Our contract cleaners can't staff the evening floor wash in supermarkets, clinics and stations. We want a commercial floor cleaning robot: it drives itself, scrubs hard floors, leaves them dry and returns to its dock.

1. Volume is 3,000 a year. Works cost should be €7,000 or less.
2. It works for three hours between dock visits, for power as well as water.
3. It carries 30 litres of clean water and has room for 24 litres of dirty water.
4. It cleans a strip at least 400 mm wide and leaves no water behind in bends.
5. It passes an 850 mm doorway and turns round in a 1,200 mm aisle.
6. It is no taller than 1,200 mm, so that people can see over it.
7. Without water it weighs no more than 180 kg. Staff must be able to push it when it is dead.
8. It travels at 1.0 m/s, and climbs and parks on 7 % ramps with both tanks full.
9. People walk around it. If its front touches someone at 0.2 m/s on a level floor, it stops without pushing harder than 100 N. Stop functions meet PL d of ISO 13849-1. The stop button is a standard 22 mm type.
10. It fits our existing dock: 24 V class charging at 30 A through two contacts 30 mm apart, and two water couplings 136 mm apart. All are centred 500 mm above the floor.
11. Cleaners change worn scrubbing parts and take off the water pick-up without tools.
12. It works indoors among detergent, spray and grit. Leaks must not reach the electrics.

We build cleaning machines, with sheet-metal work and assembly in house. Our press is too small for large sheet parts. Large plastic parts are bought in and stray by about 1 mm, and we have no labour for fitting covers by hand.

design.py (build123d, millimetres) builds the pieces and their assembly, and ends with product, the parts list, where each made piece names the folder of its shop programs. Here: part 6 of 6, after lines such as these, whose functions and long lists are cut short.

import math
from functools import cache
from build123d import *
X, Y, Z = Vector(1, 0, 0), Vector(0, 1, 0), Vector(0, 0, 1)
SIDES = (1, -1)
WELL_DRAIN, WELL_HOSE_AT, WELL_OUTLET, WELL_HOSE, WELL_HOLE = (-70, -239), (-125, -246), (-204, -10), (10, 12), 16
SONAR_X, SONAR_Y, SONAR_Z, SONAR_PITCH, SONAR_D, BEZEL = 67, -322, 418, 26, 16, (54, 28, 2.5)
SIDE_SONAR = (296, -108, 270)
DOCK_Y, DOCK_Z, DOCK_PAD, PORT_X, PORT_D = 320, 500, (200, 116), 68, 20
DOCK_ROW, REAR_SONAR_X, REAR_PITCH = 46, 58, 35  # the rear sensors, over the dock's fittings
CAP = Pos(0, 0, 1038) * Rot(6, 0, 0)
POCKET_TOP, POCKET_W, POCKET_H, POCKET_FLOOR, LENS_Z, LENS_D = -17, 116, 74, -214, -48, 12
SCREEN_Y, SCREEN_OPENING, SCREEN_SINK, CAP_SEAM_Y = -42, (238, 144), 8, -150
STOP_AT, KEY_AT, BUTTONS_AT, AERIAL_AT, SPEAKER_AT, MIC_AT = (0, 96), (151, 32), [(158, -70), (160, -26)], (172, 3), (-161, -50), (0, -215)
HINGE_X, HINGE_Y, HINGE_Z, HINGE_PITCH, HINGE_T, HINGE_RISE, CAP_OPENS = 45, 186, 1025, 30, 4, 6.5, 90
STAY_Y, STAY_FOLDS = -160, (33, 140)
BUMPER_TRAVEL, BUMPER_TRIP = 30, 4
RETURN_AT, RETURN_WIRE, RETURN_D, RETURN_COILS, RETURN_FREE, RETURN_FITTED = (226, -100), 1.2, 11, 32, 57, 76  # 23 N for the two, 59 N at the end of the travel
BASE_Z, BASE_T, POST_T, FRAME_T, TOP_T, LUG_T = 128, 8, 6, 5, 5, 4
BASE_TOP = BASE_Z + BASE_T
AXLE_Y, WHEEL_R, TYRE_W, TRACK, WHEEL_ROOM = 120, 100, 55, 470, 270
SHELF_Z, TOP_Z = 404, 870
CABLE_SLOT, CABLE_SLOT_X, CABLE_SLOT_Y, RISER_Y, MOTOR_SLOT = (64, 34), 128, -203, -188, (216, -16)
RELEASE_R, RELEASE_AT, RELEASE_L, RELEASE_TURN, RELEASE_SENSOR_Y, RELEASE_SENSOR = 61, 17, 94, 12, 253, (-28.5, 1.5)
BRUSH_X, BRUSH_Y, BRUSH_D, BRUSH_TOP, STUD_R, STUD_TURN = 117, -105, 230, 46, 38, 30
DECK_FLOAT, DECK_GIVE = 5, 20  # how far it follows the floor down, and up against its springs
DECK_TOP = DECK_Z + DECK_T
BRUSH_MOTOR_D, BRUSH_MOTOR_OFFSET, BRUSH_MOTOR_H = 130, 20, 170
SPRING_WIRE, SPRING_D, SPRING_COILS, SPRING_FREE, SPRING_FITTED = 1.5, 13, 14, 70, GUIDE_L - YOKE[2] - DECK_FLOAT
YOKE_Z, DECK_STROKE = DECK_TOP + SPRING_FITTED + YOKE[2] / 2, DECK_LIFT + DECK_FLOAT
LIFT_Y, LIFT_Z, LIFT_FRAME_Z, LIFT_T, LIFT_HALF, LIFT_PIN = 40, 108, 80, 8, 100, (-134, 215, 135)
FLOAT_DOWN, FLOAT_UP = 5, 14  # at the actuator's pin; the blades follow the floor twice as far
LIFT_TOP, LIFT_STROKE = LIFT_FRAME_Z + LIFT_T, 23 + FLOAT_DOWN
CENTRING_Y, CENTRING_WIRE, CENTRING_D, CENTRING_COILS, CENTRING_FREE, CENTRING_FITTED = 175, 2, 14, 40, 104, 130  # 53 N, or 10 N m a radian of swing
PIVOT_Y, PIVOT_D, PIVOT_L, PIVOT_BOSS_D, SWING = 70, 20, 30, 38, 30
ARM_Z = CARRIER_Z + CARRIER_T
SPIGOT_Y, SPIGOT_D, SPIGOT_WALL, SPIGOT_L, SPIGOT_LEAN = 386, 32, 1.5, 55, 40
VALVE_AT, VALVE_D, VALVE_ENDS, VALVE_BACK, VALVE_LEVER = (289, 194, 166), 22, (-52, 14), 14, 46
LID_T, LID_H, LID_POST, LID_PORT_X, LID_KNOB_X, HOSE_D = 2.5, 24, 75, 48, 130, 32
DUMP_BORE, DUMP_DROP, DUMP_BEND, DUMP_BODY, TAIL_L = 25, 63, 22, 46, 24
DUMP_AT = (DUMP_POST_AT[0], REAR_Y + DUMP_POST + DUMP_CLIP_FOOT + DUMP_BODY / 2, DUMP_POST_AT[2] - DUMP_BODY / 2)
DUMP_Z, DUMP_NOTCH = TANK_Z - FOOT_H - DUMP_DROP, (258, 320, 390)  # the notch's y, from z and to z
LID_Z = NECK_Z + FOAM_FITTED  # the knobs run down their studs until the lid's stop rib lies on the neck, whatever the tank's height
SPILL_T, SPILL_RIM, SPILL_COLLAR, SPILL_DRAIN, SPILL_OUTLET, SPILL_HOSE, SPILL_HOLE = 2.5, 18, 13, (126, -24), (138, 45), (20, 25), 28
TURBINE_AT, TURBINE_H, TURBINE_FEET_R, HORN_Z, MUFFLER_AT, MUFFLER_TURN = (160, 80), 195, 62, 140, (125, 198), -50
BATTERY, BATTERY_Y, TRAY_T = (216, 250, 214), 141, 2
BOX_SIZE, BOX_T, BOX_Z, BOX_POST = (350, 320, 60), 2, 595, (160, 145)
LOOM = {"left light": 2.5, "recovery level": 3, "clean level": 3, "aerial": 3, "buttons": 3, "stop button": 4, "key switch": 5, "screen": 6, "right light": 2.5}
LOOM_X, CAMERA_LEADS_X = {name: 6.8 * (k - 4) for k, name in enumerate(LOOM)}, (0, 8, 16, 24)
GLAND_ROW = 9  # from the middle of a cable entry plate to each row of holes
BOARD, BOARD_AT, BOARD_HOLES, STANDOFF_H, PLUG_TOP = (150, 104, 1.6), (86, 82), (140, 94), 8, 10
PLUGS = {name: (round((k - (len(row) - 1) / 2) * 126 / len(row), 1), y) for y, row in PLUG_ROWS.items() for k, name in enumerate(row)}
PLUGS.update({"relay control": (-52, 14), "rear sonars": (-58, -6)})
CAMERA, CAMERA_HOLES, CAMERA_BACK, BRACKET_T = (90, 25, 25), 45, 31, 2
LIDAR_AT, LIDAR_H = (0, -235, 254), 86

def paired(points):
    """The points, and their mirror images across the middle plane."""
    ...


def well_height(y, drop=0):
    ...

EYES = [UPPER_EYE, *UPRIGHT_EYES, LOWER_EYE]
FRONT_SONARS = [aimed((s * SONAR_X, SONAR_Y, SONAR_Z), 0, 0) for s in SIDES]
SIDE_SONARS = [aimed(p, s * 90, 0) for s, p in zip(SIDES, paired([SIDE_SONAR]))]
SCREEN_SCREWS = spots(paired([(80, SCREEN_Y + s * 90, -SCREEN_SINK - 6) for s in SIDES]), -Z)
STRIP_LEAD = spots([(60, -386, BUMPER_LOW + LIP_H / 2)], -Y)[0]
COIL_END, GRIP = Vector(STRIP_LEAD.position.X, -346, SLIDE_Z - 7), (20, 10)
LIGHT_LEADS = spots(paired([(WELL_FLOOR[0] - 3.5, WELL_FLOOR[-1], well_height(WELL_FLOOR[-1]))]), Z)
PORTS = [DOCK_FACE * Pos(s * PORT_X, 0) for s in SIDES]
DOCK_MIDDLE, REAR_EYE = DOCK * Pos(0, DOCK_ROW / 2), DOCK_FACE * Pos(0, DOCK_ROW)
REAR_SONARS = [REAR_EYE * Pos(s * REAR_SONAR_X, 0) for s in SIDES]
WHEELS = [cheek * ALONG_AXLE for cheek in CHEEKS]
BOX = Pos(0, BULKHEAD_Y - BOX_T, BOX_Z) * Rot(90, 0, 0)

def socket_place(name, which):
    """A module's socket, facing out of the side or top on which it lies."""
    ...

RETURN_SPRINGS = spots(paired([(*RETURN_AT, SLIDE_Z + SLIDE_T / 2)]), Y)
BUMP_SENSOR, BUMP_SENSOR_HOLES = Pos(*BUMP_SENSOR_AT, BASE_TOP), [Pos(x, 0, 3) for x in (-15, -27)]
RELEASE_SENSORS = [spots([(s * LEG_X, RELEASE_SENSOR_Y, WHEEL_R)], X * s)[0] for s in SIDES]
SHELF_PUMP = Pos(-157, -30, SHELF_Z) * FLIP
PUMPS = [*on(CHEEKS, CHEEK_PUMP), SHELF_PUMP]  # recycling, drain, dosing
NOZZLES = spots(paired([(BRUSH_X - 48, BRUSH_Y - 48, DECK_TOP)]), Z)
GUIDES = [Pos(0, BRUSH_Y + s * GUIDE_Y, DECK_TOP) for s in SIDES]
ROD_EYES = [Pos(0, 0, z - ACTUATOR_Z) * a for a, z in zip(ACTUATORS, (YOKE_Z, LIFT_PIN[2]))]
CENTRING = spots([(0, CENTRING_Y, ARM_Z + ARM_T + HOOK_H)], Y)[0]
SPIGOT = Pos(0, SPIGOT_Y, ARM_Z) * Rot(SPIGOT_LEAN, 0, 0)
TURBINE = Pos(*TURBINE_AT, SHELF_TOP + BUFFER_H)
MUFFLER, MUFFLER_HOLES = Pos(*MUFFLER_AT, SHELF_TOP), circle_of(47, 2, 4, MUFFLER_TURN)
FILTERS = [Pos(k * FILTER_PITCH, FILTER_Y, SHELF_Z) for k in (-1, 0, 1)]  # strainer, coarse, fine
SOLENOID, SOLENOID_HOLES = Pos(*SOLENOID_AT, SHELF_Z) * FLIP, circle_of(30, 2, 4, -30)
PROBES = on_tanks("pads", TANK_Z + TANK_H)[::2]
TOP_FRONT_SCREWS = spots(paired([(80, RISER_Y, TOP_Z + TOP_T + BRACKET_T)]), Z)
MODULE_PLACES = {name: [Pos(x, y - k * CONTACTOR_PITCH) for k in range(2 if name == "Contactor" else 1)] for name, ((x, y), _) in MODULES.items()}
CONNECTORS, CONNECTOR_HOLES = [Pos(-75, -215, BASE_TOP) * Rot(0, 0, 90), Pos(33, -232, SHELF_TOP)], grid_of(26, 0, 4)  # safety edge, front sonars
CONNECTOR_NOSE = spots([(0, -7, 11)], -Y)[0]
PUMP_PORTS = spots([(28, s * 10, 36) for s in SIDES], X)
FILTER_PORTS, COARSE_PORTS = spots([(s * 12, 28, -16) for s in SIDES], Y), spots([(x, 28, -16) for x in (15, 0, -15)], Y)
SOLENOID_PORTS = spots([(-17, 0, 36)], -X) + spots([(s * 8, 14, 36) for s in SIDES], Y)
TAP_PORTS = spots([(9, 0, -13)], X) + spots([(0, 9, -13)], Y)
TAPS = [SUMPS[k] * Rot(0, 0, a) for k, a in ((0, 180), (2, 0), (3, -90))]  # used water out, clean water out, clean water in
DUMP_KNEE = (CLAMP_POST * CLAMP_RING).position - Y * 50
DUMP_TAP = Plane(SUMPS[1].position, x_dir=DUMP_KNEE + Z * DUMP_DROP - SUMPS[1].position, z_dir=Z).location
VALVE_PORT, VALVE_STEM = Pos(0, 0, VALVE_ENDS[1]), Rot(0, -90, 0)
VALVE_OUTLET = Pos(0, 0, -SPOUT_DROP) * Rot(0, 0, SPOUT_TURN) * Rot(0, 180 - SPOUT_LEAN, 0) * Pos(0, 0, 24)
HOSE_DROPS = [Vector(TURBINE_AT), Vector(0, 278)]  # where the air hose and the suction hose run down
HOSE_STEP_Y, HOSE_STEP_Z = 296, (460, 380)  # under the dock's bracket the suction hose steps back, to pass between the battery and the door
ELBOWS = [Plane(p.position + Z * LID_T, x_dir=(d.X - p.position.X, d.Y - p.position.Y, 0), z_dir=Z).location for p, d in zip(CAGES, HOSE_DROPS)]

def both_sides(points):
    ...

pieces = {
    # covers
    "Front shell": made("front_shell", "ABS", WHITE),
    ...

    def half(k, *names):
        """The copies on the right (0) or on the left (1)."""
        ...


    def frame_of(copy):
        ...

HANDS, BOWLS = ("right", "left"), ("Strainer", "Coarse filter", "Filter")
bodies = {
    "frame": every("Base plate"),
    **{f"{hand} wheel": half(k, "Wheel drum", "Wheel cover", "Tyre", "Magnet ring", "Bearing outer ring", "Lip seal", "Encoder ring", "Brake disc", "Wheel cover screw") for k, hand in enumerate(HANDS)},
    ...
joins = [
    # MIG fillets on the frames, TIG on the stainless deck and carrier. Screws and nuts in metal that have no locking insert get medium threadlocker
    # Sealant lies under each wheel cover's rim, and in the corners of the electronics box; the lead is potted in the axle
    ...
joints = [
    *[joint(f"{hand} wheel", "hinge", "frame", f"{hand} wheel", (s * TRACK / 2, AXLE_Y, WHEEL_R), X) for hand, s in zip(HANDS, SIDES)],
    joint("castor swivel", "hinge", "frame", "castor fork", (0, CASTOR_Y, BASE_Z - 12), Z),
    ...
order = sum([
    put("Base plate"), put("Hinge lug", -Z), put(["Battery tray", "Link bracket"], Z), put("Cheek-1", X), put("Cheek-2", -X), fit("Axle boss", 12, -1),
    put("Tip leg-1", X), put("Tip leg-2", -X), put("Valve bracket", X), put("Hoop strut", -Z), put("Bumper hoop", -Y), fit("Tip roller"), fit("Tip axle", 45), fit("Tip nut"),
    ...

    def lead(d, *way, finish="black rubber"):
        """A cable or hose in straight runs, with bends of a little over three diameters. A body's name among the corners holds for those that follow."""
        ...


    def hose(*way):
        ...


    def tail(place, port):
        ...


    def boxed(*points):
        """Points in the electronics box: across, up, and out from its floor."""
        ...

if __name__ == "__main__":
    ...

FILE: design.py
    def from_board(plug, x, z, layer=44):
        """Out of a plug of the control board, over the modules, and through a slot of the box to the height z."""
        (u, v, _), high = Vector(BOARD_AT).add(PLUGS[plug]), z > BOX_Z
        inside = [(u, v + 17, layer), (x, 150, layer)] if high else [(u, v - 22, layer), (x, -135, layer)]
        return boxed((u, v, PLUG_TOP), (u, v, layer), *inside, (x, z - BOX_Z, layer))

    def to_board(plug, layer=50):
        u, v, _ = Vector(BOARD_AT).add(PLUGS[plug])
        return boxed((u, v, layer), (u, v, PLUG_TOP))

    def in_cap(*points):
        return [(CAP * Pos(p)).position for p in points]

    def plugged(name, which, out=0, copy=0):
        """A module's socket, and the point to which the lead runs straight out of it."""
        place = BOX * MODULE_PLACES[name][copy] * socket_place(name, which)
        return [(place * Pos(0, 0, z)).position for z in ((0, out) if out else (0,))]

    def up_to(name, which, z):
        """From the height z, through the shelf and into a driver."""
        end = plugged(name, which)[0]
        return [(end.X, end.Y, z), end]

    def from_relay(which, x, z, layer=50):
        start = plugged("Safety relay", which, layer - 30)
        return [*start, *boxed((x, -60, layer), (x, -125, layer), (x, -150, 33), (x, z - BOX_Z, 33))]

    def beside(pole, x, z):
        """Forward at the height z, up through the box's slot, and sideways into the fuse block."""
        end = plugged("Fuse holder", pole)[0]
        return [(x, -100, z), (x, end.Y, z), (x, end.Y, end.Z), end]

    def to_base(x, high, low):
        """Down to the base plate, behind the lidar's field."""
        return [(x, -191, high), (x, -191, low)]

    def to_dock(x, z, y):
        """Rearward inside the right cheek, and up behind the rear frame."""
        return [(x, -178, z), (153, -20, z), (150, 130, z), (115, 225, z), (115, y, z), (115, y, 420), (94, y, 460)]

    def rising(name):
        """Through the entry plates of the box and the top plate, to the lead's own height in the loom."""
        x = LOOM_X[name]
        return [(x, CABLE_SLOT_Y - GLAND_ROW, 735), (x, CABLE_SLOT_Y - GLAND_ROW, 815), (x, RISER_Y - GLAND_ROW, 855), (x, RISER_Y - GLAND_ROW, LOOM_Z[name])]

    def round_tray(name):
        """Along the left of the spill tray, clear of the tank lid and the filler."""
        return [*rising(name), (-110, RISER_Y - GLAND_ROW, LOOM_Z[name]), (-158, -150, LOOM_Z[name])]

    def into_cap(name, x, y=108):
        """Round the spill tray, and in a slack loop up to the cap beside its hinges."""
        z = LOOM_Z[name]
        return [*round_tray(name), (-158, 122, z), (x, 122, z), (x, 122, 955), (x, -20, 955), (x, -20, 993), "cap", (x, y, 986), (x, y, 1026)]

    def connected(k, along):
        return (CONNECTORS[k] * CONNECTOR_NOSE * Pos(0, 0, along)).position

    def behind(sonar, s):
        return (sonar * Pos(s * SONAR_PITCH / 2, 0, -13)).position

    def to_flank(s):
        """A loop that lets the flank come off far enough to be unplugged."""
        return [(s * 226, -95, 330), (s * 250, -95, 310), (s * 250, 0, 310), (s * 250, 0, SIDE_SONAR[2]), (s * 250, -95, SIDE_SONAR[2]), behind(SIDE_SONARS[s < 0], s)]

    def stay(s):
        """A wire rope between eyelets under two screws. It lies in folds, and comes taut just before the hinges' heels land."""
        low, high = TOP_FRONT_SCREWS[s < 0].position, (CAP * SCREEN_SCREWS[1 + 2 * (s < 0)]).position
        folds = [(s * STAY_FOLDS[(k + 1) // 2 % 2], STAY_Y, 900 + 20 * (k // 2)) for k in range(1, 9)]
        return lead(1.5, low + (0, 4.5, 1), (low.X, STAY_Y, low.Z + 4), (low.X, STAY_Y, 900), *folds[:4], "cap", *folds[4:], (high.X, STAY_Y, 980), (high.X, STAY_Y, high.Z - 8), high - (0, 3, 1.5), finish="steel")

    # Rails: 24 V 80 A, battery plus -> fuse block -> link bars through two contactors in series -> fork bar -> wheel driver (2 x 30 A peak) and brush driver (3 x 20 A), each with its own inrush limiter.
    #        Minus, battery -> the fuse block's minus bar, the one star point -> fork bar to both drivers, and the second core of each logic lead.
    #        24 V 10 A, the fuse block's relay, whose coil the key switch works -> three two-core leads of 1.5 mm2: converter (2.3 A, fuse 5 A), safety relay with its coils (3 A, 5 A), control board (4.9 A, 7.5 A).
    #        12 V 8 A, converter -> computer, which feeds router, lidar and screen, and 5 V by USB.
    #        29 V 30 A, charging contacts -> two leads of 10 mm2 -> the battery's charging port with its 40 A fuse.
    # The stop button (two channels), the safety edge (8k2, so that a short or a break counts as a hit) and the bumper's sensor open the safety relay. It drops both contactors and reads their mirror contacts,
    # takes the torque off the wheel driver, cuts the board's power stages, and cuts both brake coils, which it feeds itself: the brakes close at once by their springs.
    # It holds the brakes open only while the wheel driver's ready contact is closed (no fault, main rail present), the board's heartbeat runs, and the board's brake output asks for it: so the robot parks on them.
    # While either release sensor misses its brake lever, the wheel driver gets no torque.
    # After a bump the board's back-off and restart outputs mute edge and bumper for 2 s, with the wheel driver held to reverse at 0.1 m/s. The stop button is never muted, and a push button restarts after it.
    # Wheel driver: hub motors with Hall sensors and encoders. Brush driver: brush motors, suction motor. Both hang on the board's CAN bus, which ends at the battery: it reports its charge, and switches its charging port on request.
    # Control board: actuators (H-bridges), pumps, water valve and lights (MOSFETs, each behind its own fuse); the actuators' potentiometers, the safety relay's state, sonars, level probes and push buttons (inputs).
    # Computer: lidar, cameras, inertial unit, touchscreen with speaker, router. Lidar, cameras and sonars slow the robot to 0.2 m/s before it touches anything.
    # It reverses at 0.1 m/s, and only while the rear camera and the rear sonars find the way free.
    # Each cable holds all its cores. The plugs in the modules' sockets, cable ties, eyelets and hose clips are left undrawn, and a hose ends where it is pushed over its tail
    FRONT_ROW, REAR_ROW, HOSE_Z, RED = CABLE_SLOT_Y - 11, CABLE_SLOT_Y + 10, TAPS[0].position.Z - 13, "red rubber"
    POLES_Y, POLES_Z = BATTERY_Y + BATTERY[1] / 2 - 15, BASE_TOP + TRAY_T + BATTERY[2] + 6
    LOOM_Z, PUMP_Z = dict(zip(LOOM, (887, 890, 893, 896, 899, 903, 908, 914, 887))), PUMPS[0].position.Z
    cables = [
        # battery to fuse block
        lead(8, (-24, POLES_Y - 8, POLES_Z), (-53, POLES_Y - 8, POLES_Z), (-140, 60, POLES_Z), (-140, -10, 344), *beside("minus", -106, 344)),
        lead(8, (-24, POLES_Y + 5, POLES_Z), (-63, POLES_Y + 5, POLES_Z), (-150, 70, POLES_Z), (-150, -10, 344), *beside("plus", -116, 344), finish=RED),
        # logic supplies, each with its plus and its minus, and buses
        lead(4, *plugged("Fuse holder", "converter", 23), *plugged("Converter", "in", 29)[::-1]),
        lead(4, *plugged("Fuse holder", "relay", 19), *plugged("Safety relay", "supply", 21)[::-1]),
        lead(4, *plugged("Fuse holder", "board", 18), *to_board("supply")), lead(4, *plugged("Converter", "out", 24), *plugged("Computer", "supply", 14)[::-1]),
        lead(3, *plugged("Brush driver", "board", 21), *to_board("CAN", 55)), lead(3, *plugged("Wheel driver", "bus"), *plugged("Brush driver", "bus")),
        lead(3, (0, POLES_Y - 15, POLES_Z), (0, POLES_Y - 30, POLES_Z), (-51, POLES_Y - 30, POLES_Z), (-130, 55, POLES_Z), (-130, 0, 351), (-147, -90, 351), (-147, -125, 340), *up_to("Wheel driver", "battery", 340)),
        lead(3, *plugged("Computer", "board", 12), *boxed((-2, 85, 55)), *to_board("computer", 55)),
        lead(3, *plugged("Inertial unit", "computer", 11), *boxed((0, 24, 10)), *plugged("Computer", "inertial", 14)[::-1]),
        lead(4, *plugged("Router", "computer", 14), *boxed((40, 8, 36)), *plugged("Computer", "router", 16)[::-1]),
        # safety circuit
        *[lead(3, *plugged("Safety relay", f"contactor {k}", 16), *plugged("Contactor", "coil", 14, k)[::-1]) for k in (0, 1)],
        lead(4, *plugged("Safety relay", "driver", 25), *plugged("Wheel driver", "relay", 21)[::-1]),
        lead(3, *plugged("Safety relay", "board", 20), *to_board("safety relay")), lead(3, *plugged("Safety relay", "state", 25), *to_board("relay state", 55)),
        lead(3, *plugged("Safety relay", "control", 11), *to_board("relay control", 41)),
        lead(3, *from_relay("edge", 122, 296, 57), *to_base(STRIP_LEAD.position.X, 296, connected(0, 0).Z), connected(0, -30) + Y * 24, connected(0, -30), connected(0, -14)),
        lead(10, connected(0, 34), connected(0, 90), (COIL_END.X, -262, COIL_END.Z), "bumper", COIL_END),  # the plug's lead is coiled here: it lies in a wide bow, and stretches by 400
        lead(3, "bumper", COIL_END, COIL_END - Y * 19, STRIP_LEAD.position + Y * 14, STRIP_LEAD.position),
        lead(3, *from_relay("bumper", 134, 304, 54), *to_base(90, 304, BASE_TOP + 4), BUMP_SENSOR.position + (0, 40, 4), BUMP_SENSOR.position + (0, 8, 4)),
        *[lead(3, *from_relay(f"release {k}", x, 296, 51), (x, -178, 296), (s * 143, -20, 296), (s * 155, 20, 192), (s * 155, 200, 192), (s * 133, RELEASE_SENSOR_Y, 180),
               (s * 133, RELEASE_SENSOR_Y, WHEEL_R), (RELEASE_SENSORS[k] * Pos(0, 0, RELEASE_SENSOR[0])).position) for k, (s, x) in enumerate(zip(SIDES, (144, -139)))],
        *[lead(4, *from_relay(f"brake {k}", x, z), *more, (s * 150, -178, z), (s * 150, -20, z), (s * 178, -8, 215), (s * 178, AXLE_Y, 215), (s * 178, AXLE_Y, WHEEL_R + 55))
          for k, (s, x, z, more) in enumerate(((1, -144, 326, [(-144, -178, 326)]), (-1, -152, 304, [])))],
        # wheel drives, through the hollow axles
        *[lead(7, (wheel * Pos(-11, 0, 72)).position, (wheel * Pos(0, 0, 55)).position, (s * 96, AXLE_Y, WHEEL_R + 1), (s * 119, 170, 118), (s * 119, 160, 230), (s * 119, 10, 230),
               (s * 40, -30, z), (s * 36, REAR_ROW, z), *up_to("Wheel driver", f"motor {k}", z)) for k, (s, wheel, z) in enumerate(zip(SIDES, WHEELS, (316, 306)))],
        # brush and suction motors
        *[lead(7, "deck", (s * 97, BRUSH_Y, DECK_TOP + BRUSH_MOTOR_H + 10), (s * 97, BRUSH_Y, 285), "frame", (s * 70, -70, 334), *more, *up_to("Brush driver", f"motor {k}", 334))
          for k, (s, more) in enumerate(((1, [(120, -90, 334)]), (-1, [(-70, -28, 334), (85, -28, 334), (132, -70, 334)])))],
        lead(7, (190, 50, 470), (204, 20, 470), (204, -16, 470), (204, -16, 384), (226, -60, 372), (212, -170, 384), *up_to("Brush driver", "motor 2", 372)),
        # from the control board down to the chassis
        lead(3, *from_board("left sonars", -152, 360), *to_flank(-1)),
        lead(4, *from_board("drain pump", -144, 314), (-205, -110, 304), (-193, -30, 300), (-193, 20, PUMP_Z), (-193, 58, PUMP_Z)),
        lead(5, *from_board("squeegee actuator", -134, 334), (-134, 155, 334)),
        lead(4, *from_board("dosing pump", -124, 366), (-204, -120, 366), (-204, -70, 377), (-204, -48, 377)),
        lead(3, *from_board("front sonars", -104, connected(1, 0).Z), connected(1, -25), connected(1, -14)),
        lead(3, connected(1, 34), connected(1, 53), (33, -292, 280), (-80, -292, 280), (-80, -292, SONAR_Z), behind(FRONT_SONARS[1], -1)),  # a loop that lets the panel off far enough to pull its plug
        lead(3, *from_board("water valve", 106, 401), (90, -20, 401), (13, -20, 396)),
        lead(5, *from_board("deck actuator", 114, 322), (114, -130, 322), (70, -90, 324), (22, -90, 334)),
        lead(4, *from_board("recycling pump", 130, 360), (150, -60, 358), (176, -4, 312), (193, 210, 300), (193, 210, PUMP_Z), (193, 182, PUMP_Z)),
        lead(3, *from_board("right sonars", 152, 364), *to_flank(1)),
        *[lead(3, *[(sonar * Pos(s * 3.5, 0, -10)).position for s in SIDES]) for sonar in FRONT_SONARS + SIDE_SONARS + REAR_SONARS],
        lead(3, *paired([(SONAR_X - 22.5, SONAR_Y + 10, SONAR_Z)])),
        # rear sonars and rear camera
        lead(3, *from_board("rear sonars", 146, 366, 39), *to_dock(146, 366, 286), (94, 286, REAR_EYE.position.Z), behind(REAR_SONARS[1], -1) - Y * 17, behind(REAR_SONARS[1], -1)),
        lead(3, *[(REAR_EYE * Pos(x, y, -10)).position for x, y in both_sides([(REAR_SONAR_X - SONAR_PITCH / 2, y) for y in (9.5, 22)])]),
        lead(4, *plugged("Computer", "rear camera", 21), *boxed((138, -70, 57), (138, -135, 44), (138, 353 - BOX_Z, 44)), *to_dock(138, 353, 291), (94, 291, 524), (34, 303, 524),
             (REAR_EYE * Pos(-28, 0, -12)).position, (REAR_EYE * Pos(-10, 0, -11)).position),
        # from the control board up to the tanks and the collar
        *[lead(3, *to_board(plug, layer)[::-1], *round_tray(plug), *more, (probe.position.X, probe.position.Y, LOOM_Z[plug]), probe.position + Z * 14)
          for plug, layer, more, probe in zip(("recovery level", "clean level"), (54, 50), ([], [(-158, 110, LOOM_Z["clean level"])]), PROBES)],
        *[lead(2.5, *to_board(plug, 36)[::-1], *rising(plug), (s * 150, -190, LOOM_Z[plug]), (light.position.X, -130, LOOM_Z[plug]), (light.position.X, light.position.Y, LOOM_Z[plug]), light.position)
          for s, plug, light in zip(SIDES, ("right light", "left light"), LIGHT_LEADS)],
        # lidar and depth cameras
        lead(5, (-20, LIDAR_AT[1] + 30, 232), (-20, -184, 232), (-112, FRONT_ROW, 232), (-112, FRONT_ROW, 446), *boxed((-106, -126, 38), (-80, -36, 38)), *plugged("Computer", "lidar", 15)[::-1]),
        *[lead(4, (eye * Pos(-38, 0, -CAMERA_BACK)).position, (eye * Pos(-38, 0, -CAMERA_BACK - 18)).position, *more, (x, CABLE_SLOT_Y + GLAND_ROW, z), *plugged("Computer", f"camera {k}", x + 14)[::-1])
          for k, (eye, x, z, more) in enumerate(zip(EYES, CAMERA_LEADS_X, (803, 790, 782, 774), ([(-38, -194, 803)], [], [], [(-38, -246, 774), (-38, -186, 774)])))],
        # into the cap: screen, stop button, aerial, push buttons, and both cores of the key switch
        lead(6, *plugged("Computer", "screen", 34), *into_cap("screen", 25, 80), *in_cap((25, SCREEN_Y + SCREEN_OPENING[1] / 2 + 9, -19))),
        lead(4, *plugged("Safety relay", "stop button", 15), *into_cap("stop button", 41), *in_cap((9, STOP_AT[1] + 4, -22))),
        lead(3, *plugged("Router", "aerial", 17), *boxed((168, 134, 30)), *into_cap("aerial", 65), *in_cap((65, 70, -21), (172, 58, -28), (*AERIAL_AT, -28), (*AERIAL_AT, -14))),
        lead(3, *to_board("buttons", 46)[::-1], *into_cap("buttons", 57), *in_cap((57, 60, -22), (134, 58, -22), (134, BUTTONS_AT[1][1], -22), (BUTTONS_AT[1][0] - 7, BUTTONS_AT[1][1], -22))),
        lead(5, *plugged("Fuse holder", "key switch", 20), *boxed((LOOM_X["key switch"], 112, 52)), *into_cap("key switch", 49, 90)[:-1], *in_cap((95, 90, -40), (95, KEY_AT[1], -34), (KEY_AT[0] - 10, KEY_AT[1], -34))),
        lead(3, "cap", *in_cap(*[(x, y + s * 7, -22) for s, (x, y) in zip(SIDES, BUTTONS_AT)])),
        lead(3, "cap", *in_cap((SPEAKER_AT[0] + 11, SPEAKER_AT[1], -16), (-SCREEN_OPENING[0] / 2 - 9, SPEAKER_AT[1], -16))),
        lead(3, "cap", *in_cap((0, POCKET_FLOOR + 16, LENS_Z), (0, -180, LENS_Z), (0, -145, -20), (0, SCREEN_Y - SCREEN_OPENING[1] / 2 - 9, -20))),
        *map(stay, SIDES),
        # clean water: dock -> clean tank -> cock and strainer -> dosing pump -> valve -> brushes; clean tank -> drain valve
        hose((PORTS[1] * Pos(0, 0, -28)).position, (PORT_X, 246, DOCK_Z), (88, 274, HOSE_Z - 8), (88, 182, HOSE_Z), tail(TAPS[2], TAP_PORTS[1])),
        hose(tail(TAPS[1], TAP_PORTS[0]), (-54, 42, HOSE_Z), tail(FILTERS[0], FILTER_PORTS[0])),
        hose(tail(FILTERS[0], FILTER_PORTS[1]), (-78, -160, HOSE_Z), (-74, -40, 368), tail(SHELF_PUMP, PUMP_PORTS[0])),
        hose(tail(SHELF_PUMP, PUMP_PORTS[1]), tail(SOLENOID, SOLENOID_PORTS[0])),
        *[hose(tail(SOLENOID, port), (s * 8, -62, 368), (s * 60, -125, 362), (s * 44, -170, 230), "deck", nozzle.position + Z * 60, nozzle.position + Z * 24)
          for s, port, nozzle in zip(SIDES, SOLENOID_PORTS[1:], NOZZLES)],
        lead(12, tail(TAPS[1], TAP_PORTS[1]), (-130, 112, 386), (105, 112, 397), (105, 270, 388), (200, 262, 340), (210, 214, 290), (210, 214, 233), (*VALVE_AT[:2], 233), tail(Pos(VALVE_AT), VALVE_PORT)),
        # used water: recovery tank -> cock and coarse filter -> recycling pump -> fine filter -> clean tank; coarse filter -> drain pump -> dock
        hose(tail(TAPS[0], TAP_PORTS[0]), (125, -91, HOSE_Z), (80, -115, 396), (15, -160, 396), tail(FILTERS[1], COARSE_PORTS[0])),
        hose(tail(FILTERS[1], COARSE_PORTS[1]), (0, -155, 386), (110, -150, 352), (186, -110, 335), (202, 30, PUMP_Z + 10), tail(PUMPS[0], PUMP_PORTS[1])),
        hose(tail(PUMPS[0], PUMP_PORTS[0]), (202, 45, PUMP_Z - 10), (232, -10, 290), (205, -150, 368), (78, -150, HOSE_Z), tail(FILTERS[2], FILTER_PORTS[0])),
        hose(tail(FILTERS[2], FILTER_PORTS[1]), (54, -150, HOSE_Z - 4), (54, 60, HOSE_Z - 6), (25, 130, HOSE_Z - 5), tail(TAPS[2], TAP_PORTS[0])),
        hose(tail(FILTERS[1], COARSE_PORTS[2]), (-15, -155, 382), (-100, -152, 356), (-212, -135, 352), (-224, -20, 335), (-250, 60, 305), (-254, 200, 290), (-202, 200, PUMP_Z - 10), tail(PUMPS[1], PUMP_PORTS[0])),
        hose(tail(PUMPS[1], PUMP_PORTS[1]), (-202, 178, PUMP_Z + 10), (-176, 266, PUMP_Z + 10), (-176, 268, 400), (-PORT_X, 257, 414), (-PORT_X, 250, DOCK_Z), (PORTS[0] * Pos(0, 0, -28)).position),
        # dump hose, 1 m from the recovery tank's left sump, of which 0.6 m swings free to a bucket, toilet or gully; overflows, from the spill tray and the collar's well to the floor ahead of the squeegee
        lead(HOSE_D + 4, (DUMP_TAP * Pos(DUMP_BEND + TAIL_L, 0, -DUMP_DROP)).position, DUMP_KNEE, (DUMP_KNEE.X, 335, DUMP_Z), (DUMP_KNEE.X, 335, 480), (*DUMP_AT[:2], 730), Vector(DUMP_AT) - Z * TAIL_L),
        hose((*WELL_DRAIN, well_height(WELL_DRAIN[1], 22)), (*WELL_DRAIN, 840), (*WELL_HOSE_AT, 720), (*WELL_HOSE_AT, 350), (-222, -175, 290), (-222, -60, 250), (*WELL_OUTLET, 200), (*WELL_OUTLET, 122)),
        lead(SPILL_HOSE[1], (*SPILL_DRAIN, TOP_Z + TOP_T - 25), (*SPILL_DRAIN, 370), (*SPILL_OUTLET, 260), (*SPILL_OUTLET, 90)),
        # charging contacts
        *[lead(8, (10, DOCK_Y - 15, DOCK_Z + s * 4.5), (40 + s * 4.5, DOCK_Y - 15, DOCK_Z + s * 4.5), (56 + s * 4.5, DOCK_Y - 14, POLES_Z), (56 + s * 4.5, POLES_Y - s * 4.5, POLES_Z), (24, POLES_Y - s * 4.5, POLES_Z), finish=finish)
          for s, finish in zip(SIDES, (RED, "black rubber"))],
        # suction: squeegee -> debris basket; float cage -> turbine
        lead(HOSE_D + 4, (ELBOWS[1] * Pos(20 + TAIL_L, 0, 42)).position, HOSE_DROPS[1] + Z * (LID_Z + LID_T + 42), HOSE_DROPS[1] + Z * HOSE_STEP_Z[0], (0, HOSE_STEP_Y, HOSE_STEP_Z[1]),
             "squeegee", (0, HOSE_STEP_Y, ARM_Z + (SPIGOT_Y - HOSE_STEP_Y) / math.tan(math.radians(SPIGOT_LEAN))), (SPIGOT * Pos(0, 0, SPIGOT_L)).position),
        lead(HOSE_D + 4, (ELBOWS[0] * Pos(20 + TAIL_L, 0, 42)).position, HOSE_DROPS[0] + Z * (LID_Z + LID_T + 42), TURBINE.position + Z * TURBINE_H),
    ]

    product = {
        "name": "Floor scrubbing robot",
        "yearly": 3000,
        "pieces": pieces,
        "bodies": bodies,
        "joins": joins,
        "joints": joints,
        "loops": [*[{"between": [f"link {k}", "deck"], "at": frame_of(f"Link bush-{2 * k}").origin, "axis": X} for k in (2, 3, 4)],
                  {"between": ["deck rod", "yoke"], "at": ROD_EYES[0].position, "axis": X},
                  {"between": ["squeegee rod", "float pin"], "at": LIFT_PIN, "axis": X}],

        "stops": [*[{"joint": "bumper", "at": end, "between": ["Bumper slide-1", "Slide bush-1"]} for end in (0, BUMPER_TRAVEL)],
                  *[{"joint": "squeegee swing", "at": -s * SWING, "between": ["Squeegee arm-1", f"Swing stop-{k + 1}"]} for k, s in enumerate(SIDES)],
                  *[{"joint": "squeegee float", "at": end, "between": ["Eye pin-4", "Float lug-1"]} for end in (-FLOAT_UP, FLOAT_DOWN)],
                  {"joint": "deck float", "at": -DECK_FLOAT, "between": ["Yoke-1", "Guide rod-1"]}, {"joint": "cap", "at": 0, "between": ["Cap skirt-1", "Collar-1"]},
                  {"joint": "cap", "at": CAP_OPENS, "between": ["Hinge moving leaf-1", "Collar-1"]}],  # the two wire stays take the force
        "springs": [*[{"copy": f"Deck spring-{k + 1}", "from": ["deck", p.position], "to": ["yoke", p.position + Z * SPRING_FITTED]} for k, p in enumerate(GUIDES)],
                    *[{"copy": f"Return spring-{k + 1}", "from": ["frame", p.position], "to": ["bumper", p.position + Y * RETURN_FITTED]} for k, p in enumerate(RETURN_SPRINGS)],
                    {"copy": "Centring spring-1", "from": ["lift frame", CENTRING.position], "to": ["squeegee", CENTRING.position + Y * CENTRING_FITTED]}],
        "drives": [*[{"joint": f"{hand} wheel", "by": half(k, "Stator", "Magnet ring"), "rated": 12, "peak": 30, "speed": 690, "brake": True} for k, hand in enumerate(HANDS)],
                   *[{"joint": f"{hand} brush", "by": half(k, "Brush motor", "Brush shaft"), "rated": 4.5, "peak": 9, "speed": 1620} for k, hand in enumerate(HANDS)],
                   *[{"joint": name, "by": half(k, "Actuator", "Actuator rod"), "rated": 750, "peak": 750, "speed": 10, "brake": True}  # the brake is a self-locking screw
                     for k, name in enumerate(("deck lift", "squeegee lift"))]],
        "rolls": {"along": -Y, "wheels": [["right wheel", "Tyre-1"], ["left wheel", "Tyre-2"], ["castor wheel", "Castor wheel-1"],
                                          ["right support wheel", "Support wheel-1"], ["left support wheel", "Support wheel-2"]]},
        "cables": cables,
        "order": order,
        "show": [{"move": {"roll": 350, "right brush": 1080, "left brush": 1080, "squeegee swing": 18, "deck lift": 0, "deck float": 3}, "seconds": 2},
                 {"move": {"roll": 700, "right brush": 2160, "left brush": 2160, "squeegee swing": -18, "deck lift": 0, "deck float": 0}, "seconds": 2},
                 {"move": {"deck lift": DECK_STROKE, "deck float": -DECK_FLOAT, "squeegee lift": LIFT_STROKE, "squeegee float": FLOAT_DOWN, "squeegee swing": 0}, "seconds": 1.5},
                 {"move": {"roll": 0}, "seconds": 1.5},
                 {"move": {"deck lift": 0, "deck float": 0, "squeegee lift": 0, "squeegee float": 0}, "seconds": 1}],
        "carries": [{"on": ["Clean tank-1"], "newtons": 300}, {"on": ["Recovery tank-1"], "newtons": 240}],
        "spec": {"size": [None, 810, 1070], "grams": 150000, "volts": 24, "run_hours": 3,
                 "flows": [{"of": "water", "in": frame_of("Filler cap-1").origin - Z * 20, "out": tail(TAPS[1], TAP_PORTS[0]) - X * 2, "bore": 6},
                           {"of": "water", "in": Vector(DUMP_AT) - Z * (TAIL_L - 2), "out": Vector(DUMP_AT) + Z * (DUMP_BODY + TAIL_L - 2), "open": {"dump valve": 90}, "shut": {"dump valve": 0}, "bore": DUMP_BORE - 1},
                           {"of": "water", "in": tail(Pos(VALVE_AT), VALVE_PORT) - Z * 2, "out": tail(Pos(VALVE_AT), VALVE_OUTLET), "open": {"drain valve": 90}, "shut": {"drain valve": 0}, "bore": 6},
                           {"of": "air", "in": TURBINE.position + Z * (TURBINE_H - 3), "out": MUFFLER.position + Z * 3, "bore": 25}]},
    }
